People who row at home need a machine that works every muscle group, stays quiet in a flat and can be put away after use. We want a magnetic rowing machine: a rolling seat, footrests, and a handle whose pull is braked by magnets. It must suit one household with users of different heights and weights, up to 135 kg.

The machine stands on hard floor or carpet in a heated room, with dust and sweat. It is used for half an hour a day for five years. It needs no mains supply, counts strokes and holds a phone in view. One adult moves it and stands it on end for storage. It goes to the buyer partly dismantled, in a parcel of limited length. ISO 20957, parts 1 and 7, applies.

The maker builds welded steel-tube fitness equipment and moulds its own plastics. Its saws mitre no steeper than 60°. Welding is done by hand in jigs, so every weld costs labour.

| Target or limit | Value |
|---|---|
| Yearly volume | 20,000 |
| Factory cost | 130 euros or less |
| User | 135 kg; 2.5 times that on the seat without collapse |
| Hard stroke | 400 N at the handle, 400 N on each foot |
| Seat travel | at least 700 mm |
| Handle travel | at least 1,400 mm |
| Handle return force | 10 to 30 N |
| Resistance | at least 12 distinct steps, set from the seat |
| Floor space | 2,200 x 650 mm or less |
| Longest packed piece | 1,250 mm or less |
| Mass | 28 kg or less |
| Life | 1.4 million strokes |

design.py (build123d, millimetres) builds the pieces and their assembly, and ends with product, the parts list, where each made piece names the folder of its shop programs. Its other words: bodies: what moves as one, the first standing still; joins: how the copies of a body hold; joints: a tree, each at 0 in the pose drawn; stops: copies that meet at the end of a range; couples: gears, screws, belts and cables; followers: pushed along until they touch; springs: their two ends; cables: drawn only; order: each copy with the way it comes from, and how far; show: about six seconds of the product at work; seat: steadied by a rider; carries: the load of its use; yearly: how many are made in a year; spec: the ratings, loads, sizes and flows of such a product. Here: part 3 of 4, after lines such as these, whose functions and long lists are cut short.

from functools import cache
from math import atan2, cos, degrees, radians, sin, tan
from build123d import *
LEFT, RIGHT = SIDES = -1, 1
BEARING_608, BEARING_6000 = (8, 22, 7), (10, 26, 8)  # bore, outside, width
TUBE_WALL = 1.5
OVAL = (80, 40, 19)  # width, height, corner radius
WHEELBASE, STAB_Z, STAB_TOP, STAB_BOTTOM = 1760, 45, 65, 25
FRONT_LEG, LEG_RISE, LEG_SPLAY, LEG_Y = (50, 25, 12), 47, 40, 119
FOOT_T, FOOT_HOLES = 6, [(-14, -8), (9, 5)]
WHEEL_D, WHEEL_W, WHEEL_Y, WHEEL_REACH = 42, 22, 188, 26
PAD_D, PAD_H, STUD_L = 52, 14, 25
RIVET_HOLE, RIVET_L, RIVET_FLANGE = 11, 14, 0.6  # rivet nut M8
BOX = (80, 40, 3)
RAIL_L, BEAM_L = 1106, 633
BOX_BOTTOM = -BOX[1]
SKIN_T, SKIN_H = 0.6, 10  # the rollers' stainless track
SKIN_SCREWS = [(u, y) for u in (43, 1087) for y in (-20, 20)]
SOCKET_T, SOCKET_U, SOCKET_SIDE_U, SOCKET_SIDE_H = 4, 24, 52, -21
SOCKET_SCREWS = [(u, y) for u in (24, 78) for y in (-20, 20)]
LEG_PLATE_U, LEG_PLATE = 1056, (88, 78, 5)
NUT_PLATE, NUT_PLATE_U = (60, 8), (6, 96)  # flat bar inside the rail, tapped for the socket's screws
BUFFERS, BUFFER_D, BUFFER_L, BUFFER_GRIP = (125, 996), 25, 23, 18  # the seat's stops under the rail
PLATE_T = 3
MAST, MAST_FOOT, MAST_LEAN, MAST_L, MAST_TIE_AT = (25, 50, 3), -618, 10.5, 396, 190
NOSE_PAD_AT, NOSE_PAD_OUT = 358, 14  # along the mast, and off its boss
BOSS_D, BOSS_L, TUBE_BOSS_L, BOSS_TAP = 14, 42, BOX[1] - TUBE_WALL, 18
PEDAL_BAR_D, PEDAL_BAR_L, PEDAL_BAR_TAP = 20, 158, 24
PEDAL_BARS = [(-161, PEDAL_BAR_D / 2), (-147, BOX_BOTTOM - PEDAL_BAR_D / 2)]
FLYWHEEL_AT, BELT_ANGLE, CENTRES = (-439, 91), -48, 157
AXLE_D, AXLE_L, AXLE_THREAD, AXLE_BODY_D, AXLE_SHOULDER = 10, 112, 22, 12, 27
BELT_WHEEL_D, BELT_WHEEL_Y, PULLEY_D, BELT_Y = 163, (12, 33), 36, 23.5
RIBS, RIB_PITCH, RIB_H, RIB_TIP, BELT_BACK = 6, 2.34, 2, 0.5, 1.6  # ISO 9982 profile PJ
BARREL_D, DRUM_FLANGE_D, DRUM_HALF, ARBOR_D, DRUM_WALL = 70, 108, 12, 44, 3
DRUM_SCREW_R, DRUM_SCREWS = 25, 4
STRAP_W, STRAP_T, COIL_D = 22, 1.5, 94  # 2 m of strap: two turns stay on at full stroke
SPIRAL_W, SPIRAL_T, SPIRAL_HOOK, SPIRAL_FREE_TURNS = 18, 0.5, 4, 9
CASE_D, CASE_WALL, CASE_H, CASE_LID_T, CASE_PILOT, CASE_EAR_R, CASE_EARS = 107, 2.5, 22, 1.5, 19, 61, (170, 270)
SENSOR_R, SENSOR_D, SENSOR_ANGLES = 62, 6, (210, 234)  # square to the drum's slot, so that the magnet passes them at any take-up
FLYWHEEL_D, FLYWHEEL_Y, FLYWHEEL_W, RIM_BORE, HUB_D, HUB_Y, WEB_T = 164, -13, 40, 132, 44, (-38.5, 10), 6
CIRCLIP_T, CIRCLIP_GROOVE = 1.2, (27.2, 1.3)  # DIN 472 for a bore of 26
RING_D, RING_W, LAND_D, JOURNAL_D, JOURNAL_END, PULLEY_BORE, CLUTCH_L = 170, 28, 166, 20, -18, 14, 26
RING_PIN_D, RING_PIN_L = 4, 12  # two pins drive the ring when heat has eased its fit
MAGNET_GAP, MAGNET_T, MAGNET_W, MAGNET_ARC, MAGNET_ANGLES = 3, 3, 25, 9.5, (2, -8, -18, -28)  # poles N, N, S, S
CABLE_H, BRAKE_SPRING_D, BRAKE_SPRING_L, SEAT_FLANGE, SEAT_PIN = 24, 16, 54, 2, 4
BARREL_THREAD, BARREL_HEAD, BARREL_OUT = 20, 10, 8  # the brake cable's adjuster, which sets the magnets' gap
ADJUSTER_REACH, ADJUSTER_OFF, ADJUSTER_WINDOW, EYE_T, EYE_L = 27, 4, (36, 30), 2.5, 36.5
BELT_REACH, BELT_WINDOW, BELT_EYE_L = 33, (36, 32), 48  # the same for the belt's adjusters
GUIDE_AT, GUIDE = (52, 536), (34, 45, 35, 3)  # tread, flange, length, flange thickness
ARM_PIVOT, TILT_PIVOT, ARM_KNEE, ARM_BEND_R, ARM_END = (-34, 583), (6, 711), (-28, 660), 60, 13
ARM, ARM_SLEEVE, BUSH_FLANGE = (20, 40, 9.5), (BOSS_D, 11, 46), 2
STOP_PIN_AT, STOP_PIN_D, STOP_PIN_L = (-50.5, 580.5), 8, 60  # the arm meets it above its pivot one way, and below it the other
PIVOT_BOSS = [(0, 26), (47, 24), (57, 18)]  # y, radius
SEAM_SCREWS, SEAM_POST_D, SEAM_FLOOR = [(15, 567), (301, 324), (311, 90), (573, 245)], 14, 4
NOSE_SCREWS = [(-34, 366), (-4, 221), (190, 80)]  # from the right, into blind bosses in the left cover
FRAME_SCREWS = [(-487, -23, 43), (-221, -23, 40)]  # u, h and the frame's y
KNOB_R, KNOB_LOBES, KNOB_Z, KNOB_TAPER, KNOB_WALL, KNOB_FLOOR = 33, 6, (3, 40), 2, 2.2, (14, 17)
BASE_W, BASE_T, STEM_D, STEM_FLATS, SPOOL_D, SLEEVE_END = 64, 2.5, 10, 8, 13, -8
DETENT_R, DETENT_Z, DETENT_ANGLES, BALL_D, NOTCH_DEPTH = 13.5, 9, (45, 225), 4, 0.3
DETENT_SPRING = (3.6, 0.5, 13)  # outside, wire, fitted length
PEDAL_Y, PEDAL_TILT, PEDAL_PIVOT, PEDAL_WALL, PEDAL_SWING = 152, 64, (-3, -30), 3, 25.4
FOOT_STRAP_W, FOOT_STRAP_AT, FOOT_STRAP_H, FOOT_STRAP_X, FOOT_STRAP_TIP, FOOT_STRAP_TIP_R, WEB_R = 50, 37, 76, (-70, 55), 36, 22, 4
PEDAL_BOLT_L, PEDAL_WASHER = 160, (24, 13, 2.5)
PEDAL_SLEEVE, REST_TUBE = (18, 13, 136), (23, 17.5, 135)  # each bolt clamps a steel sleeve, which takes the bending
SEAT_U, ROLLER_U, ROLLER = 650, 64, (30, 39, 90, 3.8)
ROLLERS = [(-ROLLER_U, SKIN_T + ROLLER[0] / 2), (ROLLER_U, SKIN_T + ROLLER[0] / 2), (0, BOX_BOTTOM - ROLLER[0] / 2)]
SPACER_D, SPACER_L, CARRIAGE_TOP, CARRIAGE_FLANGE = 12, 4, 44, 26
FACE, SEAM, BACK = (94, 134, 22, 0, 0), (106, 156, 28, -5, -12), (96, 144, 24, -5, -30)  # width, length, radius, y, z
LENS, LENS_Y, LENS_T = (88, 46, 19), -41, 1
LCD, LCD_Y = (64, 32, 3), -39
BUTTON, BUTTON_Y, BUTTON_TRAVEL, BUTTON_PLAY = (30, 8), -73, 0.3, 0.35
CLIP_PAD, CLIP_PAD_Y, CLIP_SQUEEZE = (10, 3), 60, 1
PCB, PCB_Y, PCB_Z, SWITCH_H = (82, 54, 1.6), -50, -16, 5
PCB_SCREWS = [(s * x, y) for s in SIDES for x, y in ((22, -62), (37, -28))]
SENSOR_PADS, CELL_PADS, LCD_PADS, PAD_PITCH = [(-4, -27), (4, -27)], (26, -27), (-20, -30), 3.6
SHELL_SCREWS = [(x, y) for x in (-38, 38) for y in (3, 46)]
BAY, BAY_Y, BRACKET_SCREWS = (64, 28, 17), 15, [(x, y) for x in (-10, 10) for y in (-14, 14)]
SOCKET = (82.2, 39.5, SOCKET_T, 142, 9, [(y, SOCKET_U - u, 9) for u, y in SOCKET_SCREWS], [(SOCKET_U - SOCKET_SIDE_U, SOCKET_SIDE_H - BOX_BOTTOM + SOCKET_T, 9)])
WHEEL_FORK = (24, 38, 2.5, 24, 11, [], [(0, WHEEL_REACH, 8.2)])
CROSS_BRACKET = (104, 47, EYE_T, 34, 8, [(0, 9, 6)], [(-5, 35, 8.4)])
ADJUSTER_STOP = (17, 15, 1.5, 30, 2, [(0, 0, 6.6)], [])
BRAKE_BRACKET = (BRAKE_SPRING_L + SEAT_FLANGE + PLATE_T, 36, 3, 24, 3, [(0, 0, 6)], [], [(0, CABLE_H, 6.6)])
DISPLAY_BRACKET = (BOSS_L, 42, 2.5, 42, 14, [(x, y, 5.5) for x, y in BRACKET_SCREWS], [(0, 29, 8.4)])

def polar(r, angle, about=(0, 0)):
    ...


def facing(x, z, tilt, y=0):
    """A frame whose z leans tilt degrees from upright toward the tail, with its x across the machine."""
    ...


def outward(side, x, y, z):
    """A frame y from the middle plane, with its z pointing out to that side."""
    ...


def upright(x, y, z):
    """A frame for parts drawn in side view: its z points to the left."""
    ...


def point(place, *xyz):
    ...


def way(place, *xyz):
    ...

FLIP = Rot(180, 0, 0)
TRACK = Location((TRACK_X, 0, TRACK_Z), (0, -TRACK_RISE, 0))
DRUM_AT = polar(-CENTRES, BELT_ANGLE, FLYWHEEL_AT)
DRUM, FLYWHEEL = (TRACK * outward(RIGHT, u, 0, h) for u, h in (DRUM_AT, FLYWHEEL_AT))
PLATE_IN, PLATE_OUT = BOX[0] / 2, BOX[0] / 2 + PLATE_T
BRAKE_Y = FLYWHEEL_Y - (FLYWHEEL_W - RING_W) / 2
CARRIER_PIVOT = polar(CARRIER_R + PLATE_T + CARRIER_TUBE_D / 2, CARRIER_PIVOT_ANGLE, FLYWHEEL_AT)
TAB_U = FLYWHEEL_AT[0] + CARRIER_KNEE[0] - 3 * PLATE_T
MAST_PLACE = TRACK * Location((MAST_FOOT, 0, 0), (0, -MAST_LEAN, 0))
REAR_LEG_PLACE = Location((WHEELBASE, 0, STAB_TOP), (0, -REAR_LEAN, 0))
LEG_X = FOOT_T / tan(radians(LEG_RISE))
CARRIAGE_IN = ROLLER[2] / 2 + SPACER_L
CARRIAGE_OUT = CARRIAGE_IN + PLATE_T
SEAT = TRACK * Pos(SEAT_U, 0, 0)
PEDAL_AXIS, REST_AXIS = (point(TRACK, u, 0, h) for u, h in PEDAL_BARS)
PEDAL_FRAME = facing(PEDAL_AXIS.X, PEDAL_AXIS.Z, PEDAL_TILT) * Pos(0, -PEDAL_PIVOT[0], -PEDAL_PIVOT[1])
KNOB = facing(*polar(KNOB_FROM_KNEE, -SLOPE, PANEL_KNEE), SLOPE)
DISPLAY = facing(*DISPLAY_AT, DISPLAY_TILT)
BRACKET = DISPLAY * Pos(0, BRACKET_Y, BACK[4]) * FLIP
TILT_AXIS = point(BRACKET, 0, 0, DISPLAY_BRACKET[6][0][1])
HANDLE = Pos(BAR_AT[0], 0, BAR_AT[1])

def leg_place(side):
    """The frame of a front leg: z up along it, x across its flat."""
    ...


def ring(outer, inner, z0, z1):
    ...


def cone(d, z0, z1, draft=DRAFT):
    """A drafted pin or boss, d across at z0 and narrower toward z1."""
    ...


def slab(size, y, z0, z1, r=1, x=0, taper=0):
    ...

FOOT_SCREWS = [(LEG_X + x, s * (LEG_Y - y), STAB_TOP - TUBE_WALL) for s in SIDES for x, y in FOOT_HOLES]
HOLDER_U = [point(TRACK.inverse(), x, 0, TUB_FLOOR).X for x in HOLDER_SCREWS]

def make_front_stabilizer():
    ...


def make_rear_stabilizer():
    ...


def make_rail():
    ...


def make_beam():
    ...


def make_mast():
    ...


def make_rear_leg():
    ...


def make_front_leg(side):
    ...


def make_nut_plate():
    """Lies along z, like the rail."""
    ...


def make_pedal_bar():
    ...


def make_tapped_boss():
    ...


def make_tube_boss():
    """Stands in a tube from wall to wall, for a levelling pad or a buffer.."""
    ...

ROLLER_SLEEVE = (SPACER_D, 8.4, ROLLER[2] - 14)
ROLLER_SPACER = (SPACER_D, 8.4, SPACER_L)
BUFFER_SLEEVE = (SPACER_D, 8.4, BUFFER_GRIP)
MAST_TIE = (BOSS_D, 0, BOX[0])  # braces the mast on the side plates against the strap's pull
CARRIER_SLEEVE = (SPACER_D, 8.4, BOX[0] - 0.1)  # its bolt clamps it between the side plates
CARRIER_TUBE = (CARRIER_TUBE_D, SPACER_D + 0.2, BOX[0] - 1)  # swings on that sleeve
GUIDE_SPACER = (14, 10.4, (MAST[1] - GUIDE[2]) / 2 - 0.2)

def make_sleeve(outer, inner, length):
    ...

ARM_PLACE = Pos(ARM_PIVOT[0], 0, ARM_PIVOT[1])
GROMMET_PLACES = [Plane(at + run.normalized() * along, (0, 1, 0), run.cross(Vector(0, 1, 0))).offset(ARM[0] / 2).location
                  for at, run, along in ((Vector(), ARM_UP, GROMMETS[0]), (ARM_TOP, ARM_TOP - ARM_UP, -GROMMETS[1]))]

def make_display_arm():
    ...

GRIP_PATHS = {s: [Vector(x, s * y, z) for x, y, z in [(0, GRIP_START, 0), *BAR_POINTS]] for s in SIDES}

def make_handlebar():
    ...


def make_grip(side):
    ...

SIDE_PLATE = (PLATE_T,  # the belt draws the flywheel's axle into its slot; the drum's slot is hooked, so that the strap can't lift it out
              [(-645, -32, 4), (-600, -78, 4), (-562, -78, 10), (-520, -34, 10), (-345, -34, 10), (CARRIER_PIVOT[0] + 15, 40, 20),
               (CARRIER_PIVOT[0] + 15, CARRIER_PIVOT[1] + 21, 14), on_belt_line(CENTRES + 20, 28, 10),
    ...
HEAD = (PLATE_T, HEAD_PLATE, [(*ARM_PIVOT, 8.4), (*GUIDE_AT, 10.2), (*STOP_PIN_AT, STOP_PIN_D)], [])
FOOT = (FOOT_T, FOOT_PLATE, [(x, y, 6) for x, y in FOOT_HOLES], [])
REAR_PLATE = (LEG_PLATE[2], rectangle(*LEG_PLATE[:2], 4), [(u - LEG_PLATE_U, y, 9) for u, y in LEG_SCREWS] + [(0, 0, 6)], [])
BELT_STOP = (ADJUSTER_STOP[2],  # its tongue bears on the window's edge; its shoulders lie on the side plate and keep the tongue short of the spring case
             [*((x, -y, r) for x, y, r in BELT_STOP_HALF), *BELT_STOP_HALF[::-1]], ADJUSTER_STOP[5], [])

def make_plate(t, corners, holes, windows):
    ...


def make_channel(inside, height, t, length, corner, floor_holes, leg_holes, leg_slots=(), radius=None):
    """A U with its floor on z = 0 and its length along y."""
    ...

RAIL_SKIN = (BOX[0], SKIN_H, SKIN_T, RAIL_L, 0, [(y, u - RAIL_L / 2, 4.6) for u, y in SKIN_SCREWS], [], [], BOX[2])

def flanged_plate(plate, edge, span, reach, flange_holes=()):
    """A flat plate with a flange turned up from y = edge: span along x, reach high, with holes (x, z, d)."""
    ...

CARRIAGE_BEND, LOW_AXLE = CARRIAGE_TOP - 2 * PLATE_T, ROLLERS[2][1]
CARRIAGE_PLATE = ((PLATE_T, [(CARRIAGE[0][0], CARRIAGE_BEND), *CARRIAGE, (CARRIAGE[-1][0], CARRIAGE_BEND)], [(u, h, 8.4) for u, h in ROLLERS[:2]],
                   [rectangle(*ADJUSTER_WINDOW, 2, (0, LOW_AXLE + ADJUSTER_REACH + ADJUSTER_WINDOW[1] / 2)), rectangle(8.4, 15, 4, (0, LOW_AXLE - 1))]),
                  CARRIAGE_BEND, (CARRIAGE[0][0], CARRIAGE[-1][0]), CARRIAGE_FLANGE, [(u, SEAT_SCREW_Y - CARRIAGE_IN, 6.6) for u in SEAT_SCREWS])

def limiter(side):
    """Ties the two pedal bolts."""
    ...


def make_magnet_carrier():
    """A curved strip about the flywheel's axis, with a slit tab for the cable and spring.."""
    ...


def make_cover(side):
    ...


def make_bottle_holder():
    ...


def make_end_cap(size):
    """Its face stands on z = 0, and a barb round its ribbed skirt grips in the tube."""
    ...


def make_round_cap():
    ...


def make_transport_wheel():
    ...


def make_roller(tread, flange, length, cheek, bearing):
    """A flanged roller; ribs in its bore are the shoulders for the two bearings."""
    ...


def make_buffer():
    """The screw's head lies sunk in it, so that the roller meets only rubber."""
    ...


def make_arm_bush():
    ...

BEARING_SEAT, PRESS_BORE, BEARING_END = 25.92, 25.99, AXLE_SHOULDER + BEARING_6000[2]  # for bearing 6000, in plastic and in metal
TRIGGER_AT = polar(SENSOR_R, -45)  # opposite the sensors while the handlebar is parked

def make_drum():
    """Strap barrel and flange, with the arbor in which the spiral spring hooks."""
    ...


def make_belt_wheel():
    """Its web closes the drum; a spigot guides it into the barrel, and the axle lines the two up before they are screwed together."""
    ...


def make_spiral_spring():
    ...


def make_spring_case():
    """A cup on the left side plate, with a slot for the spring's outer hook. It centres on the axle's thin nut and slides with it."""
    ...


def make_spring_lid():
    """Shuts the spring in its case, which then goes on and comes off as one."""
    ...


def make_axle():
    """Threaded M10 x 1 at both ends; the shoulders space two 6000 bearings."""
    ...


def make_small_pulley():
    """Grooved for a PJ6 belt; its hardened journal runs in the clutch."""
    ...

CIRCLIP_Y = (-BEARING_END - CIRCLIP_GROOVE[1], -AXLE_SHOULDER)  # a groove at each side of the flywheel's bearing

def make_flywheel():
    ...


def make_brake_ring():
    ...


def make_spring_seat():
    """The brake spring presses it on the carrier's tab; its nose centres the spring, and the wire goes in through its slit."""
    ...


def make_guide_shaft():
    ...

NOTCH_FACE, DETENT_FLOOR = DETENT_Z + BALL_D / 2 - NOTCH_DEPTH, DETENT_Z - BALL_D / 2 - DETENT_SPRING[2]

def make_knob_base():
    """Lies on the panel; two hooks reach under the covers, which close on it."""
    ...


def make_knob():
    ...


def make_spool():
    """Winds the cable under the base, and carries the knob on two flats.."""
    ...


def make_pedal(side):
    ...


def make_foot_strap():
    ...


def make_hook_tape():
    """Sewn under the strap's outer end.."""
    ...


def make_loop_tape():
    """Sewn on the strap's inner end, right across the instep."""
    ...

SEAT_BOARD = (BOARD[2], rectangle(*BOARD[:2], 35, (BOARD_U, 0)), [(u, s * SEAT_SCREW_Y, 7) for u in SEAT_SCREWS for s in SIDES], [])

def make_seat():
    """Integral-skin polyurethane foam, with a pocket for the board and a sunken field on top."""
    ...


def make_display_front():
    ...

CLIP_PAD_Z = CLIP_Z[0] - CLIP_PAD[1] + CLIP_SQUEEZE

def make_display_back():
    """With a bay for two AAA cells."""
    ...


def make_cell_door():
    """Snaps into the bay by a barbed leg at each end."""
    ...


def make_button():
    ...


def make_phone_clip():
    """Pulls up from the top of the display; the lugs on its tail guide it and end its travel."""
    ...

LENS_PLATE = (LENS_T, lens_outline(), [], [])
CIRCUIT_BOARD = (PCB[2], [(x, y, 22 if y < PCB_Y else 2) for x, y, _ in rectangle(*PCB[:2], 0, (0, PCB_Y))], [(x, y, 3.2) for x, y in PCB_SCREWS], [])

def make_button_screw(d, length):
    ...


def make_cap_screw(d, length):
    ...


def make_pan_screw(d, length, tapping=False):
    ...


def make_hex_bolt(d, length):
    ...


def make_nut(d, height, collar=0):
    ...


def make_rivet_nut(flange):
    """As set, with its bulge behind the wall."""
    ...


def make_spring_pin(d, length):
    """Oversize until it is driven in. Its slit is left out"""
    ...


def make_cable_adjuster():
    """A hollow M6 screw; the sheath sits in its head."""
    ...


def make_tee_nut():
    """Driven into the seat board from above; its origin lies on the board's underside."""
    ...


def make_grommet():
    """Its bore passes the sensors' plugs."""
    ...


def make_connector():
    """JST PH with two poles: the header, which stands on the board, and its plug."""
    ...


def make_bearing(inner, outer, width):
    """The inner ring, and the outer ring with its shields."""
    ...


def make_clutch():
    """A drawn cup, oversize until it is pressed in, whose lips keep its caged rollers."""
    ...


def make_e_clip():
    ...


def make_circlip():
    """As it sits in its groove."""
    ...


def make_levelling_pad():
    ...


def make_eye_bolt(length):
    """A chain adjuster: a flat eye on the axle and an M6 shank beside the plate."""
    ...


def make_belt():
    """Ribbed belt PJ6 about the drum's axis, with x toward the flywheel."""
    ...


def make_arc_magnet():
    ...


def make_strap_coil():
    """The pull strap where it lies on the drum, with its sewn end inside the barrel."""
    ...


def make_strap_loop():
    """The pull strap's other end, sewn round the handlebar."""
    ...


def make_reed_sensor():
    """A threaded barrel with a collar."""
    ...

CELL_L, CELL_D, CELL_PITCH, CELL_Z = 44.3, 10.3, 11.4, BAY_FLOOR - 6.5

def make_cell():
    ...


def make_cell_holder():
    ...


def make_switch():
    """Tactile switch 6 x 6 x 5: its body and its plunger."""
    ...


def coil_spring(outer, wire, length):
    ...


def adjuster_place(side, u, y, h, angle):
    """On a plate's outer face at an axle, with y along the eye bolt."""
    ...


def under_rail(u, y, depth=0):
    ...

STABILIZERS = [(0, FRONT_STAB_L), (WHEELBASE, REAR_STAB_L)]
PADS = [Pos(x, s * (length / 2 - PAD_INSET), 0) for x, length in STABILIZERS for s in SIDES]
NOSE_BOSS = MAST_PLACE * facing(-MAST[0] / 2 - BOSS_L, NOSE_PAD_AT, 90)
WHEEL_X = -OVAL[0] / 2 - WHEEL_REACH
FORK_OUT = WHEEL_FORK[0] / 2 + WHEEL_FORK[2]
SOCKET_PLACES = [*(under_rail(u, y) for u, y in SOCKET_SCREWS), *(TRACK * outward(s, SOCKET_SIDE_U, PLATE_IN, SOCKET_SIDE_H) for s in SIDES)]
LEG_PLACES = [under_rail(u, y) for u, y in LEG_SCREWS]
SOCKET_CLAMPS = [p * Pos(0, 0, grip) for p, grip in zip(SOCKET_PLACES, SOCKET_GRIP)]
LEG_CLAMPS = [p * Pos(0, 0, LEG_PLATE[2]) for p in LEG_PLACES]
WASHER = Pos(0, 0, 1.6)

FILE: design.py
ADJUSTERS = [*(SEAT * adjuster_place(s, 0, CARRIAGE_OUT, LOW_AXLE, 90) for s in SIDES),
             *(TRACK * adjuster_place(s, DRUM_AT[0], PLATE_OUT, DRUM_AT[1], BELT_ANGLE + 180) for s in SIDES)]
ADJUSTER_SEATS = [p * Plane((0, reach + ADJUSTER_STOP[2], ADJUSTER_OFF), (0, 0, 1), (0, -1, 0)).location
                  for p, reach in zip(ADJUSTERS, (ADJUSTER_REACH, ADJUSTER_REACH, BELT_REACH, BELT_REACH))]
AXLE_ENDS = [TRACK * outward(s, u, 0, h) for u, h in (DRUM_AT, FLYWHEEL_AT) for s in SIDES]
GUIDE_ENDS = [outward(s, GUIDE_AT[0], 0, GUIDE_AT[1]) for s in SIDES]
DRIVE_BEARINGS = [*(p * Pos(0, 0, AXLE_SHOULDER) for p in AXLE_ENDS), *(p * Pos(0, 0, GUIDE[2] / 2 - BEARING_6000[2]) for p in GUIDE_ENDS)]
ROLLER_ENDS = [SEAT * outward(s, u, 0, h) for u, h in ROLLERS for s in SIDES]
ROLLER_GRIP = Pos(0, 0, CARRIAGE_OUT + CROSS_BRACKET[2])
CARRIER = TRACK * upright(FLYWHEEL_AT[0], BRAKE_Y, FLYWHEEL_AT[1])
CARRIER_ENDS = [TRACK * outward(s, CARRIER_PIVOT[0], 0, CARRIER_PIVOT[1]) for s in SIDES]
BRAKE_SPRING = TRACK * facing(TAB_U + PLATE_T + SEAT_FLANGE, CABLE_H, 90, BRAKE_Y)
BRAKE_STOP = BRAKE_SPRING * Pos(0, 0, BRAKE_SPRING_L + PLATE_T)
SPIRAL = DRUM * Pos(0, 0, CASE_H - 0.3 - SPIRAL_W / 2 - PLATE_IN) * FLIP
SENSORS = [TRACK * outward(RIGHT, u, PLATE_OUT, h) for u, h in (polar(SENSOR_R, a, DRUM_AT) for a in SENSOR_ANGLES)]
ARM_ENDS = [outward(s, ARM_PIVOT[0], 0, ARM_PIVOT[1]) for s in SIDES]
ARM_GRIP = Pos(0, 0, MAST[1] / 2 + PLATE_T)
TILT_ENDS = [outward(s, TILT_AXIS.X, BOSS_L / 2 + DISPLAY_BRACKET[2], TILT_AXIS.Z) for s in SIDES]

PEDALS = {s: Pos(0, s * PEDAL_Y, 0) * PEDAL_FRAME for s in SIDES}
PEDAL_ENDS = [outward(s, axis.X, PEDAL_BAR_L / 2 + PLATE_T, axis.Z) for axis in (PEDAL_AXIS, REST_AXIS) for s in SIDES]
FOOT_STRAPS = [PEDALS[s] * Location((0, FOOT_STRAP_AT, 0), (0, 0, 90 + 90 * s)) for s in SIDES]
DETENTS = [KNOB * Pos(*polar(DETENT_R, a), DETENT_Z) for a in DETENT_ANGLES]
SEAT_BOLTS = [SEAT * Pos(u, y, CARRIAGE_TOP) * FLIP for u, y, _ in SEAT_BOARD[2]]
BRACKET_BOLTS = [BRACKET * Pos(x, y) for x, y in BRACKET_SCREWS]
SWITCH = DISPLAY * Pos(0, BUTTON_Y, PCB_Z + PCB[2])
HEADERS = [DISPLAY * Pos(x, y, PCB_Z) * FLIP for x, y in SENSOR_PADS]
CAPS = [*(HANDLE * Plane(GRIP_PATHS[s][-1], z_dir=GRIP_PATHS[s][-1] - GRIP_PATHS[s][-2]).location for s in SIDES),
        *(p * Pos(0, 0, PIVOT_BOSS[-1][0]) for p in ARM_ENDS), KNOB * Pos(0, 0, KNOB_Z[1] - 2)]

if __name__ == "__main__":
    oval_cap, tube_plug, round_cap = make_end_cap(OVAL), make_end_cap(BOX), make_round_cap()
    side_plate, head_plate, foot_plate = make_plate(*SIDE_PLATE), make_plate(*HEAD), make_plate(*FOOT)
    pedal_bar, boss, axle, fork, wheel = make_pedal_bar(), make_tapped_boss(), make_axle(), make_channel(*WHEEL_FORK), make_transport_wheel()
    carriage_plate, cross_bracket, adjuster_stop = flanged_plate(*CARRIAGE_PLATE), make_channel(*CROSS_BRACKET), make_channel(*ADJUSTER_STOP)
    roller, sleeve, spacer, guide_spacer = make_roller(*ROLLER, BEARING_608), make_sleeve(*ROLLER_SLEEVE), make_sleeve(*ROLLER_SPACER), make_sleeve(*GUIDE_SPACER)
    tube_boss, buffer, buffer_sleeve = make_tube_boss(), make_buffer(), make_sleeve(*BUFFER_SLEEVE)
    bush, rest_tube, foot_strap = make_arm_bush(), make_sleeve(*REST_TUBE), make_foot_strap()
    hook_tape, loop_tape, pedal_sleeve, pedal_washer = make_hook_tape(), make_loop_tape(), make_sleeve(*PEDAL_SLEEVE), ring(*PEDAL_WASHER[:2], 0, PEDAL_WASHER[2])
    belt_bolt, belt_stop, circlip, (header, plug) = make_eye_bolt(BELT_EYE_L), make_plate(*BELT_STOP), make_circlip(), make_connector()
    inner_608, outer_608 = make_bearing(*BEARING_608)
    inner_6000, outer_6000 = make_bearing(*BEARING_6000)
    switch, plunger = make_switch()
    clutch_cup, clutch_rollers = make_clutch()
    pad, eye_bolt, magnet, sensor, cell, e_clip = make_levelling_pad(), make_eye_bolt(EYE_L), make_arc_magnet(), make_reed_sensor(), make_cell(), make_e_clip()
    rivet_nut, flush_nut, washer, lock_nut = make_rivet_nut(RIVET_FLANGE), make_rivet_nut(0), ring(16, 8.4, 0, 1.6), make_nut(8, 6.8, 2.4)
    m6_nut, m6_lock_nut, m8_nut, axle_nut, thin_nut = make_nut(6, 3.2), make_nut(6, 5.2, 1.8), make_nut(8, 6.8), make_nut(10, 8.4), make_nut(10, 5)
    m8 = {length: make_button_screw(8, length) for length in (20, 30, 40, 70)} | {length: make_cap_screw(8, length) for length in (100, 120)}
    tapping = {length: make_pan_screw(4.2, length, True) for length in (9.5, 13, 19)}
    small_tapping, m5_screw, m6_screw, foot_screw = make_pan_screw(2.9, 9.5, True), make_pan_screw(5, 10), make_pan_screw(6, 10), make_button_screw(6, 8)
    pedal_bolt, leg_screw, ring_pin = make_hex_bolt(12, PEDAL_BOLT_L), make_cap_screw(8, 20), make_spring_pin(RING_PIN_D, RING_PIN_L)
    ball, detent_spring = Sphere(BALL_D / 2), coil_spring(*DETENT_SPRING)
    m5_insert, tee_nut, grommet, wave_washer = ring(6, 5, -8, 0), make_tee_nut(), make_grommet(), ring(16, 8.4, 0, 0.5)

    assembly = Compound(children=[
        TRACK * facing(0, -BOX[1] / 2, 90) * make_beam(),  # Beam-1
        TRACK * facing(SOCKET_U, BOX_BOTTOM - SOCKET[2], 0) * make_channel(*SOCKET),  # Rail socket-1
        *[TRACK * upright(0, y, 0) * side_plate for y in (-PLATE_IN, PLATE_OUT)],  # Side plate
        *[TRACK * upright(u, 0, h) * pedal_bar for u, h in PEDAL_BARS],  # Pedal bar
        TRACK * Pos(TAB_U + BRAKE_BRACKET[0] / 2, BRAKE_Y, 0) * make_channel(*BRAKE_BRACKET),  # Brake bracket-1
        MAST_PLACE * make_mast(),  # Mast-1
        MAST_PLACE * upright(0, 0, MAST_TIE_AT) * make_sleeve(*MAST_TIE),  # Mast tie-1
        *[upright(0, y, 0) * head_plate for y in (-MAST[1] / 2, MAST[1] / 2 + PLATE_T)],  # Head plate
        outward(LEFT, STOP_PIN_AT[0], STOP_PIN_L / 2, STOP_PIN_AT[1]) * make_spring_pin(STOP_PIN_D, STOP_PIN_L),  # Stop pin-1
        *[p * boss for p in (NOSE_BOSS * Pos(0, 0, BOSS_L / 2), upright(TILT_AXIS.X, 0, TILT_AXIS.Z))],  # Tapped boss
        leg_place(LEFT) * make_front_leg(LEFT),  # Left leg-1
        leg_place(RIGHT) * make_front_leg(RIGHT),  # Right leg-1
        Pos(LEG_X, -LEG_Y, STAB_TOP) * foot_plate,  # Foot plate-1
        Pos(LEG_X, LEG_Y, STAB_TOP + FOOT_T) * FLIP * foot_plate,  # Foot plate-2
        upright(0, 0, STAB_Z) * make_front_stabilizer(),  # Front stabilizer-1
        upright(WHEELBASE, 0, STAB_Z) * make_rear_stabilizer(),  # Rear stabilizer-1
        *[outward(s, x, length / 2, STAB_Z) * oval_cap for x, length in STABILIZERS for s in SIDES],  # Oval cap
        *[facing(-OVAL[0] / 2, STAB_Z, -90, s * WHEEL_Y) * fork for s in SIDES],  # Wheel fork
        *[outward(s, WHEEL_X, WHEEL_Y, STAB_Z) * wheel for s in SIDES],  # Transport wheel
        *[outward(s, WHEEL_X, WHEEL_Y + FORK_OUT, STAB_Z) * m8[40] for s in SIDES],  # Wheel bolt
        *[outward(s, WHEEL_X, WHEEL_Y - FORK_OUT, STAB_Z) * FLIP * lock_nut for s in SIDES],  # Wheel nut
        *[p * pad for p in (*PADS, NOSE_BOSS * Pos(0, 0, -NOSE_PAD_OUT - PAD_H))],  # Levelling pad
        *[p * m8_nut for p in (*(p * Pos(0, 0, STAB_BOTTOM - 6.8) for p in PADS), NOSE_BOSS * Pos(0, 0, -6.8))],  # Pad nut
        *[p * Pos(0, 0, -TUBE_BOSS_L / 2) * tube_boss for p in (*(p * Pos(0, 0, STAB_BOTTOM) * FLIP for p in PADS), *(under_rail(u, 0) for u in BUFFERS))],  # Tube boss
        *[p * flush_nut for p in LEG_PLACES],  # Flush nut
        *[p * rivet_nut for p in SOCKET_PLACES[-2:]],  # Rivet nut
        REAR_LEG_PLACE * make_rear_leg(),  # Rear leg-1
        TRACK * Pos(LEG_PLATE_U, 0, BOX_BOTTOM - LEG_PLATE[2]) * make_plate(*REAR_PLATE),  # Leg plate-1
        TRACK * facing(0, -BOX[1] / 2, 90) * make_rail(),  # Rail-1
        TRACK * facing(0, BOX_BOTTOM + TUBE_WALL + NUT_PLATE[1] / 2, 90) * make_nut_plate(),  # Nut plate-1
        TRACK * facing(RAIL_L / 2, SKIN_T, 180) * make_channel(*RAIL_SKIN),  # Rail skin-1
        *[TRACK * Pos(u, y, SKIN_T) * tapping[9.5] for u, y in SKIN_SCREWS],  # Skin screw
        TRACK * facing(RAIL_L, -BOX[1] / 2, 90) * tube_plug,  # Tube plug-1
        TRACK * facing(-BEAM_L, -BOX[1] / 2, -90) * tube_plug,  # Tube plug-2
        *[p * washer for p in SOCKET_CLAMPS + LEG_CLAMPS],  # Frame washer
        *[p * WASHER * m8[20] for p in SOCKET_CLAMPS],  # Rail screw
        *[p * WASHER * leg_screw for p in LEG_CLAMPS],  # Leg screw
        *[Pos(p) * FLIP * foot_screw for p in FOOT_SCREWS],  # Foot screw
        *[under_rail(u, 0, BUFFER_GRIP / 2) * buffer_sleeve for u in BUFFERS],  # Buffer sleeve
        *[under_rail(u, 0) * buffer for u in BUFFERS],  # Buffer
        *[under_rail(u, 0, BUFFER_GRIP) * m8[30] for u in BUFFERS],  # Buffer screw

        *[SEAT * Rot(0, 0, a) * upright(0, -CARRIAGE_IN, 0) * carriage_plate for a in (0, 180)],  # Carriage plate
        *[SEAT * Rot(0, 0, a) * facing(-ROLLER_U - CROSS_BRACKET[6][0][1], ROLLERS[0][1] - CROSS_BRACKET[6][0][0], 90) * cross_bracket for a in (0, 180)],  # Cross bracket
        *[p * roller for p in ROLLER_ENDS[::2]],  # Seat roller
        *[p * sleeve for p in ROLLER_ENDS[::2]],  # Roller sleeve
        *[p * Pos(0, 0, ROLLER_SLEEVE[2] / 2) * inner_608 for p in ROLLER_ENDS],  # Roller bearing inner
        *[p * Pos(0, 0, ROLLER_SLEEVE[2] / 2) * outer_608 for p in ROLLER_ENDS],  # Roller bearing outer
        *[p * Pos(0, 0, CARRIAGE_IN - SPACER_L / 2) * spacer for p in ROLLER_ENDS],  # Roller spacer
        *[p * ROLLER_GRIP * m8[120] for p in ROLLER_ENDS[::2]],  # Roller bolt
        *[p * ROLLER_GRIP * lock_nut for p in ROLLER_ENDS[1::2]],  # Roller nut
        *[p * eye_bolt for p in ADJUSTERS[:2]],  # Eye bolt
        *[p * belt_bolt for p in ADJUSTERS[2:]],  # Belt eye bolt
        *[p * adjuster_stop for p in ADJUSTER_SEATS[:2]],  # Adjuster stop
        *[p * belt_stop for p in ADJUSTER_SEATS[2:]],  # Belt stop
        *[p * FLIP * m6_lock_nut for p in ADJUSTER_SEATS],  # Adjuster nut
        SEAT * Pos(0, 0, CARRIAGE_TOP) * make_plate(*SEAT_BOARD),  # Seat board-1
        SEAT * Pos(0, 0, CARRIAGE_TOP) * make_seat(),  # Seat-1
        *[p * tee_nut for p in SEAT_BOLTS],  # Seat nut
        *[p * Pos(0, 0, PLATE_T) * m6_screw for p in SEAT_BOLTS],  # Seat screw

        *[p * axle for p in (DRUM, FLYWHEEL)],  # Axle
        *[p * inner_6000 for p in DRIVE_BEARINGS],  # Drive bearing inner
        *[p * outer_6000 for p in DRIVE_BEARINGS],  # Drive bearing outer
        *[p * Pos(0, 0, BEARING_END) * thin_nut for p in AXLE_ENDS],  # Thin nut
        *[p * Pos(0, 0, PLATE_OUT + eye) * axle_nut for p, eye in zip(AXLE_ENDS, (EYE_T, EYE_T, 0, 0))],  # Axle nut
        DRUM * make_drum(),  # Drum-1
        DRUM * make_belt_wheel(),  # Belt wheel-1
        *[DRUM * Pos(*polar(DRUM_SCREW_R, 45 + 360 * n / DRUM_SCREWS), DRUM_HALF + DRUM_WALL) * tapping[19] for n in range(DRUM_SCREWS)],  # Drum screw
        DRUM * Pos(*TRIGGER_AT, BELT_WHEEL_Y[1] - 4) * cone(10, 0, 4, 0),  # Trigger magnet-1

        DRUM * make_strap_coil(),  # Strap coil-1
        SPIRAL * make_spiral_spring(),  # Spiral spring-1
        DRUM * Pos(0, 0, -PLATE_IN) * make_spring_case(),  # Spring case-1
        DRUM * Pos(0, 0, CASE_H - PLATE_IN) * make_spring_lid(),  # Spring lid-1
        *[DRUM * Pos(*polar(CASE_EAR_R, -a), -PLATE_OUT) * FLIP * tapping[13] for a in CASE_EARS],  # Case screw
        *[p * sensor for p in SENSORS],  # Reed sensor
        *[p * Pos(0, 0, -PLATE_T) * FLIP * m6_nut for p in SENSORS],  # Sensor nut
        FLYWHEEL * make_small_pulley(),  # Small pulley-1
        FLYWHEEL * Pos(0, 0, FLYWHEEL_Y) * make_flywheel(),  # Flywheel-1
        *[FLYWHEEL * Pos(0, 0, y + (CIRCLIP_GROOVE[1] - CIRCLIP_T) / 2) * circlip for y in CIRCLIP_Y],  # Circlip
        FLYWHEEL * Pos(0, 0, BRAKE_Y) * make_brake_ring(),  # Brake ring-1
        *[FLYWHEEL * facing(s * (RING_D / 2 - 0.2), BRAKE_Y, s * 90) * ring_pin for s in SIDES],  # Ring pin
        FLYWHEEL * Pos(0, 0, HUB_Y[1] - 1 - CLUTCH_L / 2) * clutch_cup,  # Clutch cup-1
        FLYWHEEL * Pos(0, 0, HUB_Y[1] - 1 - CLUTCH_L / 2) * clutch_rollers,  # Clutch rollers-1
        DRUM * Location((0, 0, BELT_Y), (0, 0, -BELT_ANGLE)) * make_belt(),  # Belt-1
        CARRIER * make_magnet_carrier(),  # Magnet carrier-1
        *[CARRIER * Rot(0, 0, a) * magnet for a in MAGNET_ANGLES],  # Brake magnet
        CARRIER_ENDS[0] * make_sleeve(*CARRIER_TUBE),  # Carrier tube-1
        CARRIER_ENDS[0] * make_sleeve(*CARRIER_SLEEVE),  # Carrier sleeve-1
        CARRIER_ENDS[0] * Pos(0, 0, PLATE_OUT) * m8[100],  # Carrier bolt-1
        CARRIER_ENDS[1] * Pos(0, 0, PLATE_OUT) * lock_nut,  # Carrier nut-1
        BRAKE_SPRING * coil_spring(BRAKE_SPRING_D, 1, BRAKE_SPRING_L),  # Brake spring-1
        BRAKE_SPRING * Pos(0, 0, -SEAT_FLANGE) * make_spring_seat(),  # Spring seat-1
        BRAKE_STOP * Pos(0, 0, BARREL_OUT) * make_cable_adjuster(),  # Cable adjuster-1
        *[BRAKE_STOP * p * m6_nut for p in (Pos(), Pos(0, 0, -PLATE_T) * FLIP)],  # Cable nut
        GUIDE_ENDS[0] * make_roller(*GUIDE, BEARING_6000),  # Guide pulley-1
        GUIDE_ENDS[0] * make_guide_shaft(),  # Guide shaft-1
        *[p * Pos(0, 0, (GUIDE[2] + GUIDE_SPACER[2]) / 2) * guide_spacer for p in GUIDE_ENDS],  # Guide spacer
        *[p * ARM_GRIP * Pos(0, 0, 0.25) * e_clip for p in GUIDE_ENDS],  # Shaft clip

        HANDLE * make_handlebar(),  # Handlebar-1
        HANDLE * make_grip(LEFT),  # Left grip-1
        HANDLE * make_grip(RIGHT),  # Right grip-1
        HANDLE * upright(0, 0, 0) * make_strap_loop(),  # Strap loop-1
        *[p * round_cap for p in CAPS],  # Round cap
        Pos() * make_cover(LEFT),  # Left cover-1
        Pos() * make_cover(RIGHT),  # Right cover-1
        *[outward(s, x, SEAM_FLOOR, z) * tapping[19] for s, spots in zip(SIDES, (SEAM_SCREWS, NOSE_SCREWS)) for x, z in spots],  # Seam screw
        *[TRACK * outward(s, u, y + 3, h) * tapping[13] for u, h, y in FRAME_SCREWS for s in SIDES],  # Cover screw
        Pos() * make_bottle_holder(),  # Bottle holder-1
        *[TRACK * Pos(u, 0, 3) * tapping[13] for u in HOLDER_U],  # Holder screw
        KNOB * make_knob_base(),  # Knob base-1
        KNOB * make_knob(),  # Knob-1
        KNOB * make_spool(),  # Cable spool-1
        KNOB * Pos(0, 0, KNOB_FLOOR[1]) * ring(12, 4.4, 0, 1),  # Knob washer-1
        KNOB * Pos(0, 0, KNOB_FLOOR[1] + 1) * tapping[13],  # Knob screw-1
        *[p * ball for p in DETENTS],  # Detent ball
        *[p * Pos(0, 0, DETENT_FLOOR - DETENT_Z) * detent_spring for p in DETENTS],  # Detent spring

        PEDALS[LEFT] * make_pedal(LEFT),  # Left pedal-1
        PEDALS[RIGHT] * make_pedal(RIGHT),  # Right pedal-1
        *[p * foot_strap for p in FOOT_STRAPS],  # Foot strap
        *[p * hook_tape for p in FOOT_STRAPS],  # Hook tape
        *[p * loop_tape for p in FOOT_STRAPS],  # Loop tape
        PEDAL_FRAME * Plane((-PEDAL_BAR_L / 2, 0, 0), (0, 1, 0), (-1, 0, 0)).location * flanged_plate(*limiter(LEFT)),  # Left limiter-1
        PEDAL_FRAME * Plane((PEDAL_BAR_L / 2, 0, 0), (0, -1, 0), (1, 0, 0)).location * flanged_plate(*limiter(RIGHT)),  # Right limiter-1
        *[p * Pos(0, 0, PEDAL_SLEEVE[2] + PEDAL_WASHER[2]) * pedal_bolt for p in PEDAL_ENDS],  # Pedal bolt
        *[p * Pos(0, 0, PEDAL_SLEEVE[2]) * pedal_washer for p in PEDAL_ENDS],  # Pedal washer
        *[p * Pos(0, 0, PEDAL_SLEEVE[2] / 2) * pedal_sleeve for p in PEDAL_ENDS],  # Pedal sleeve
        *[p * Pos(0, 0, PEDAL_SLEEVE[2] / 2) * rest_tube for p in PEDAL_ENDS[2:]],  # Rest tube

        ARM_PLACE * make_display_arm(),  # Display arm-1
        ARM_ENDS[0] * make_sleeve(*ARM_SLEEVE),  # Arm sleeve-1
        *[p * Pos(0, 0, ARM_SLEEVE[2] / 2) * bush for p in ARM_ENDS],  # Arm bush
        ARM_ENDS[0] * ARM_GRIP * m8[70],  # Arm bolt-1
        ARM_ENDS[1] * ARM_GRIP * lock_nut,  # Arm nut-1
        *[ARM_PLACE * p * grommet for p in GROMMET_PLACES],  # Grommet
        *[p * wave_washer for p in TILT_ENDS],  # Wave washer
        *[p * Pos(0, 0, 0.5) * washer for p in TILT_ENDS],  # Tilt washer
        *[p * Pos(0, 0, 0.5) * WASHER * m8[20] for p in TILT_ENDS],  # Tilt screw
        BRACKET * make_channel(*DISPLAY_BRACKET),  # Display bracket-1
        *[p * m5_insert for p in BRACKET_BOLTS],  # Display insert
        *[p * Pos(0, 0, DISPLAY_BRACKET[2]) * m5_screw for p in BRACKET_BOLTS],  # Bracket screw
        DISPLAY * make_display_front(),  # Display front-1
        DISPLAY * make_display_back(),  # Display back-1
        *[DISPLAY * Pos(x, y, SEAM[4] - 4) * FLIP * small_tapping for x, y in SHELL_SCREWS],  # Shell screw
        DISPLAY * Pos(0, 0, -LENS_T) * make_plate(*LENS_PLATE),  # Lens-1
        DISPLAY * slab(LCD[:2], LCD_Y, -LENS_T - LCD[2], -LENS_T),  # LCD-1
        DISPLAY * Pos(0, 0, PCB_Z) * make_plate(*CIRCUIT_BOARD),  # Circuit board-1
        *[DISPLAY * Pos(x, y, PCB_Z) * FLIP * small_tapping for x, y in PCB_SCREWS],  # Board screw
        SWITCH * switch,  # Switch-1
        SWITCH * plunger,  # Switch plunger-1
        DISPLAY * make_button(),  # Button-1
        DISPLAY * make_phone_clip(),  # Phone clip-1
        DISPLAY * Pos(0, CLIP_PAD_Y, CLIP_PAD_Z) * cone(CLIP_PAD[0], 0, CLIP_PAD[1], 0),  # Clip pad-1
        *[p * header for p in HEADERS],  # Sensor socket
        *[p * plug for p in HEADERS],  # Sensor plug
        DISPLAY * make_cell_holder(),  # Cell holder-1
        *[DISPLAY * Location((s * CELL_L / 2, BAY_Y + s * CELL_PITCH / 2, CELL_Z), (0, -90 * s, 0)) * cell for s in SIDES],  # Cell
        DISPLAY * Pos(0, BAY_Y, BACK[4]) * make_cell_door(),  # Cell door-1
    ])


# ---------------------------------------------------------------- The product

def each(name, *numbers):
    """Copies by name: each("Cell", 2) is Cell-1 and Cell-2, each("Cell", 3, 4) is Cell-3 and Cell-4."""
    return [f"{name}-{n}" for n in range(numbers[0] if len(numbers) > 1 else 1, numbers[-1] + 1)]


def one(*names):
    return [f"{name}-1" for name in names]


def put(copies, toward, travel=60, **more):
    return {"put": copies.split(", ") if isinstance(copies, str) else copies, "from": list(toward), "travel": travel, **more}


def both(*names, first=1, travel=60):
    """Each pair of copies goes on from its own side, the odd one from the left."""
    return [put(f"{name}-{first + n}", (0, s, 0), travel) for name in names for n, s in enumerate(SIDES)]


def group(name, base, *steps):
    return {"group": name, "steps": [{"put": [base]}, *steps]}


def bearing(name, n, toward):
    return put(f"{name} inner-{n}, {name} outer-{n}", toward, 30)


def adjusters(first, out, stop, height):
    """Stop and nut go in through the plate's window, then down over the eye bolt, which stands so far out from the window's edge."""
    return [{"put": [copy], "path": [list(way(place, 0, lift, 0)), list(way(place, 0, 0, 60))]}
            for copies, lift in ((each(stop, 2), out + height - 1), (each("Adjuster nut", first, first + 1), out - 1)) for copy, place in zip(copies, ADJUSTERS[first - 1:])]


def hinge(name, on, moves, at, axis, **more):
    return {"name": name, "type": "hinge", "on": on, "moves": moves, "at": list(at), "axis": list(axis), **more}


def slide(name, on, moves, at, axis, span, **more):
    return {**hinge(name, on, moves, at, axis, range=list(span), **more), "type": "slide"}


def lead(d, finish, *stations):
    return {"d": d, "finish": finish, "through": [[body, list(at), list(Vector(heading).normalized())] for body, at, heading in stations]}


def made(material, finish, *names):
    return {name: {"folder": name.lower().replace(" ", "_"), "material": material, "finish": finish} for name in names}


def bought(name, *names, **more):
    return {piece: {"bought": name, **more} for piece in names}


def thread(d, pitch, start, end, male=False):
    return {"male": male, "d": d, "pitch": pitch, "from": list(start), "to": list(end)}


def from_both_ends(d, pitch, length, depth, male=False):
    return [thread(d, pitch, (0, 0, s * length / 2), (0, 0, s * (length / 2 - depth)), male) for s in SIDES]


UP, DOWN, TO_LEFT, TO_RIGHT = (0, 0, 1), (0, 0, -1), (0, -1, 0), (0, 1, 0)
ALONG, ABOVE, KNOB_UP, FACE_UP = way(TRACK, 1, 0, 0), way(TRACK, 0, 0, 1), way(KNOB, 0, 0, 1), way(DISPLAY, 0, 0, 1)
BELT_WAY, SLOT_WAY = (way(TRACK, cos(radians(a)), 0, sin(radians(a))) for a in (BELT_ANGLE, BELT_ANGLE + 90))
STRAP_R = (BARREL_D + COIL_D) / 4 + STRAP_T  # its mean radius over a stroke
DRUM_PER_MM, BELT_RATIO = 1 / radians(STRAP_R), (BELT_WHEEL_D + 2 * RIB_H) / PULLEY_D
STRAP_OFF, GUIDE_R = point(DRUM, STRAP_T - COIL_D / 2, 0, 0), (GUIDE[0] + STRAP_T) / 2
STRAP_UP = Vector(GUIDE_AT[0] - GUIDE_R, 0, GUIDE_AT[1]) - STRAP_OFF
PULL, STRAP_LOAD = 400, ALONG - STRAP_UP.normalized()  # a hard pull in newtons, and how the strap's two runs add up on the guide pulley
SHEATH = [("frame", point(KNOB, SPOOL_D / 2, -16.2, -11), way(KNOB, 0, -1, 0)), ("frame", point(KNOB, 0, -80, -19), way(KNOB, -0.1, -1, -0.1)),
          ("frame", point(KNOB, -10, -135, -30), way(KNOB, -0.1, -1, -0.1)),
          ("frame", point(BRAKE_STOP, 3, 28, BARREL_OUT + BARREL_HEAD + 22), DOWN), ("frame", point(BRAKE_STOP, 0, 0, BARREL_OUT + BARREL_HEAD), -ALONG),
          ("frame", point(BRAKE_STOP, 0, 0, BARREL_OUT + 2), -ALONG)]
LEAD_WAY = [(38, 46, 245, (-0.2, -0.2, 1)), (20, 17, 335, (0, -0.1, 1)), (18, 8, MAST_L - 4, UP), (-2, 0, MAST_L + 6, (-1, 0, 0)), (-15, 0, MAST_L + 30, (0.1, 0, 1))]
ARM_WAY = [(GROMMET_PLACES[0], 0, 1, DOWN), (GROMMET_PLACES[0], -18, -10, (0, -1, 0)), (GROMMET_PLACES[1], 14, -10, (0, -1, 0)), (GROMMET_PLACES[1], 0, 0, UP)]
PAINT, PLASTIC, ZINC = "#8d9299 paint", "#70757c plastic", "zinc steel"
STEEL, SHEET = "mild steel S235", "steel DC01"

pieces = {
    **made(STEEL, PAINT, "Beam", "Mast", "Left leg", "Right leg", "Rear leg", "Front stabilizer", "Rear stabilizer", "Nut plate", "Pedal bar", "Tapped boss", "Tube boss", "Handlebar",
           "Display arm", "Arm sleeve", "Mast tie", "Side plate", "Head plate", "Foot plate", "Leg plate", "Rail socket", "Brake bracket", "Wheel fork", "Carriage plate",
           "Cross bracket", "Left limiter", "Right limiter", "Display bracket"),
    **made("structural steel S355", PAINT, "Rail"),
    **made(SHEET, ZINC, "Adjuster stop", "Belt stop"),
    **made(STEEL, ZINC, "Magnet carrier", "Carrier tube", "Carrier sleeve", "Pedal sleeve", "Roller sleeve", "Roller spacer", "Guide spacer", "Buffer sleeve"),
    **made("stainless steel 304", "stainless steel", "Rail skin"),
    **made("steel C45", ZINC, "Axle"),
    **made("cold-heading steel C10C", ZINC, "Guide shaft"),
    **made("bearing steel 100Cr6", "blackened steel", "Small pulley"),
    **made("cast iron", "cast iron", "Flywheel"),
    **made("aluminium 6063-T6", "aluminium", "Brake ring"),

    **made("spring steel", "steel", "Spiral spring", "Brake spring", "Detent spring"),
    **made("ABS", "#d9dbde plastic", "Left cover", "Right cover"),
    **made("ABS", PLASTIC, "Bottle holder", "Knob", "Knob base", "Display front", "Display back", "Cell door", "Button", "Phone clip", "Spring case", "Spring lid"),
    **made("PP", PLASTIC, "Left pedal", "Right pedal", "Transport wheel"),
    **made("rubber", "#70757c rubber", "Oval cap", "Tube plug", "Round cap"),
    **made("acetal (POM)", PLASTIC, "Seat roller", "Guide pulley", "Cable spool", "Arm bush", "Spring seat"),
    **made("PA6-GF30", PLASTIC, "Drum", "Belt wheel"),
    **made("rubber", "black rubber", "Buffer", "Rest tube"),
    **made("foam", "#55595f foam", "Seat"),
    **made("fabric", "#55595f fabric", "Foot strap"),
    **made("plywood", "plywood", "Seat board"),
    **made("PC", "clear", "Lens"),
    **made("FR4", "green", "Circuit board"),
    **bought("ISO7380 M6x8", "Foot screw"),
    **bought("ISO7380 M8x20", "Rail screw", "Tilt screw"),
    **bought("ISO7380 M8x30", "Buffer screw"),
    **bought("ISO7380 M8x40", "Wheel bolt"),
    **bought("ISO7380 M8x70", "Arm bolt"),
    **bought("ISO4762 M8x20", "Leg screw"),
    **bought("ISO4762 M8x100", "Carrier bolt"),
    **bought("ISO4762 M8x120", "Roller bolt"),
    **bought("ISO7045 M5x10", "Bracket screw"),
    **bought("ISO7045 M6x10", "Seat screw"),
    **bought("TAPPING 2.9x9.5", "Shell screw", "Board screw"),
    **bought("TAPPING 4.2x9.5", "Skin screw"),
    **bought("TAPPING 4.2x13", "Case screw", "Cover screw", "Holder screw", "Knob screw"),
    **bought("TAPPING 4.2x19", "Drum screw", "Seam screw"),
    **bought("hexagon bolt ISO 4014 M12x160 8.8", "Pedal bolt", finish=ZINC, material="bolt steel 23MnB4", threads=[thread(12, 1.75, (0, 0, 36 - PEDAL_BOLT_L), (0, 0, -PEDAL_BOLT_L), True)]),
    **bought("ISO7040 M8", "Wheel nut", "Roller nut", "Carrier nut", "Arm nut"),
    **bought("ISO7040 M6", "Adjuster nut"),
    **bought("ISO4032 M8", "Pad nut"),
    **bought("ISO4032 M10x1", "Axle nut"),
    **bought("ISO4035 M6", "Sensor nut", "Cable nut"),
    **bought("ISO4035 M10x1", "Thin nut"),
    **bought("ISO7089 M12", "Pedal washer"),
    **bought("ISO7089 M8", "Frame washer", "Tilt washer"),
    **bought("large washer ISO 7093 4", "Knob washer", finish=ZINC, material=STEEL),
    **bought("DIN137 M8", "Wave washer"),
    **bought("snap-in grommet 12 x 8", "Grommet", finish="black rubber", material="rubber"),
    **bought("DIN6799 8", "Shaft clip"),
    **bought("INSERT M5x8", "Display insert"),
    **bought("pronged tee nut M6 x 9", "Seat nut", finish=ZINC, material=STEEL, threads=[thread(6, 1, (0, 0, 0), (0, 0, -10))]),
    **bought("rivet nut M8", "Rivet nut", finish=ZINC, material=STEEL, set=True, threads=[thread(8, 1.25, (0, 0, RIVET_FLANGE), (0, 0, -RIVET_L))]),
    **bought("rivet nut M8, reduced head", "Flush nut", finish=ZINC, material=STEEL, set=True, threads=[thread(8, 1.25, (0, 0, 0), (0, 0, -RIVET_L))]),
    **bought("cable adjuster M6 x 20", "Cable adjuster", finish=ZINC, material=STEEL, threads=[thread(6, 1, (0, 0, 0), (0, 0, -BARREL_THREAD), True)]),
    **bought("slotted spring pin ISO 8752 4 x 12", "Ring pin", finish="blackened steel", material="spring steel"),
    **bought("slotted spring pin ISO 8752 8 x 60", "Stop pin", finish="blackened steel", material="spring steel"),
    **bought("internal circlip DIN 472 26 x 1.2", "Circlip", finish="blackened steel", material="spring steel", flexible=True),
    **bought("header JST B2B-PH-K-S, 2 poles, 2 A", "Sensor socket", finish="white plastic", material="PA6", grams=0.2),
    **bought("plug JST PHR-2, 2 poles, 2 A, crimped on the sensor's lead", "Sensor plug", finish="white plastic", material="PA6", grams=0.2),
    **bought("sew-on hook tape 50 wide", "Hook tape", finish="#55595f fabric", material="fabric"),
    **bought("sew-on loop tape 50 wide", "Loop tape", finish="#55595f fabric", material="fabric"),
    **bought("rubber levelling foot 52, steel stud M8 x 25", "Levelling pad", finish=PLASTIC, material=STEEL, grams=45, threads=[thread(8, 1.25, (0, 0, PAD_H), (0, 0, PAD_H + STUD_L), True)]),
    **bought("chain adjuster eye bolt M6 x 36", "Eye bolt", finish=ZINC, material=STEEL, threads=[thread(6, 1, (0, 15, ADJUSTER_OFF), (0, EYE_L, ADJUSTER_OFF), True)]),
    **bought("chain adjuster eye bolt M6 x 48", "Belt eye bolt", finish=ZINC, material=STEEL, threads=[thread(6, 1, (0, 15, ADJUSTER_OFF), (0, BELT_EYE_L, ADJUSTER_OFF), True)]),
    **bought("BEARING 608", "Roller bearing inner", "Roller bearing outer"),
    **bought("BEARING 6000", "Drive bearing inner", "Drive bearing outer"),
    **bought("one-way roller clutch with bearings HFL2026, 28 Nm", "Clutch cup", "Clutch rollers", finish="steel", material="bearing steel 100Cr6"),
    **bought("foam grip tube 27 x 33 x 240", "Left grip", "Right grip", finish="#55595f foam", material="foam"),
    **bought("ribbed belt PJ6, 660 long", "Belt", finish="black rubber", material="rubber"),
    **bought("polyester webbing 22 x 1.5", "Strap coil", "Strap loop", finish="black fabric", material="fabric"),
    **bought("neodymium arc magnet N35H 25 x 15 x 3", "Brake magnet", finish="nickel", material="neodymium", grams=8.5),
    **bought("MAGNET 10x4", "Trigger magnet"),
    **bought("BALL 4", "Detent ball"),
    **bought("self-adhesive EVA foam pad 10 x 3", "Clip pad", finish="black foam", material="foam"),
    **bought("CELL AAA", "Cell"),
    **bought("reed sensor M6 x 17 with two-core lead, 10 V 10 mA", "Reed sensor", finish=PLASTIC, material="PA6-GF30", grams=3, threads=[thread(6, 1, (0, 0, 0), (0, 0, -7), True)]),
    **bought("holder for 2 AAA cells with contacts and two-core lead, 3 V", "Cell holder", finish=PLASTIC, material="ABS", grams=5),
    **bought("segment LCD 64 x 32 with I2C driver and ribbon, 3 V 0.1 mA", "LCD", finish="#9aa79a plastic", material="glass", grams=14),
    **bought("tactile switch 6 x 6 x 5, 12 V 50 mA", "Switch", "Switch plunger", finish=PLASTIC, material="PA6", grams=0.2),
}
pieces["Axle"]["threads"] = from_both_ends(AXLE_D, 1, AXLE_L, AXLE_THREAD, True)
pieces["Pedal bar"]["threads"] = from_both_ends(12, 1.75, PEDAL_BAR_L, PEDAL_BAR_TAP)
pieces["Nut plate"]["threads"] = [thread(8, 1.25, (y, -NUT_PLATE[1] / 2, u), (y, NUT_PLATE[1] / 2, u)) for u, y in SOCKET_SCREWS]
pieces["Tapped boss"]["threads"] = from_both_ends(8, 1.25, BOSS_L, BOSS_TAP)
pieces["Tube boss"]["threads"] = from_both_ends(8, 1.25, TUBE_BOSS_L, BOSS_TAP)
for springy in ("Spiral spring", "Cell door"):
    pieces[springy]["flexible"] = True

bodies = {
    "frame": ["Beam-1"],
    "seat": [*one("Seat", "Seat board"), *each("Seat nut", 4), *each("Seat screw", 4), *each("Carriage plate", 2), *each("Cross bracket", 2), *each("Roller sleeve", 3),
             *each("Roller bearing inner", 6), *each("Roller spacer", 6), *each("Roller bolt", 3), *each("Roller nut", 3), *each("Eye bolt", 2), *each("Adjuster stop", 2),
             *each("Adjuster nut", 2)],
    **{f"roller {n}": [f"Seat roller-{n}", *each("Roller bearing outer", 2 * n - 1, 2 * n)] for n in (1, 2, 3)},
    "handle": [*one("Handlebar", "Left grip", "Right grip", "Strap loop"), *each("Round cap", 2)],
    "guide": ["Guide pulley-1", *each("Drive bearing outer", 5, 6)],
    "drum": [*one("Drum", "Belt wheel", "Trigger magnet", "Strap coil"), *each("Drum screw", DRUM_SCREWS), *each("Drive bearing outer", 2)],
    "pulley": [*one("Small pulley", "Clutch rollers"), "Drive bearing outer-4"],  # the rollers stay in their cup and only grip the journal
    "flywheel": [*one("Flywheel", "Brake ring", "Clutch cup"), *each("Ring pin", 2), *each("Circlip", 2), "Drive bearing outer-3"],
    "carrier": [*one("Magnet carrier", "Carrier tube", "Spring seat"), *each("Brake magnet", len(MAGNET_ANGLES))],
    "knob": [*one("Knob", "Cable spool", "Knob washer", "Knob screw"), "Round cap-5"],
    **{f"ball {n}": [f"Detent ball-{n}"] for n in (1, 2)},
    "left pedal": ["Left pedal-1", "Foot strap-1", "Hook tape-1", "Loop tape-1"],
    "right pedal": ["Right pedal-1", "Foot strap-2", "Hook tape-2", "Loop tape-2"],
    "left wheel": ["Transport wheel-1"],
    "right wheel": ["Transport wheel-2"],
    "arm": [*one("Display arm", "Arm sleeve"), "Tapped boss-2", *each("Arm bush", 2), *each("Grommet", 2), *each("Wave washer", 2), *each("Tilt washer", 2), *each("Tilt screw", 2)],
    "display": [*one("Display bracket", "Display front", "Display back", "Lens", "LCD", "Circuit board", "Switch", "Clip pad", "Cell holder", "Cell door"), *each("Cell", 2),
                *each("Sensor socket", 2), *each("Sensor plug", 2), *each("Display insert", 4), *each("Bracket screw", 4), *each("Shell screw", 4), *each("Board screw", 4)],
    "button": one("Button", "Switch plunger"),
    "clip": ["Phone clip-1"],
}

joins = [
    # MIG welds
    *([part, "Beam-1", "weld"] for part in [*one("Rail socket", "Brake bracket", "Mast"), *each("Side plate", 2), *each("Pedal bar", 2)]),
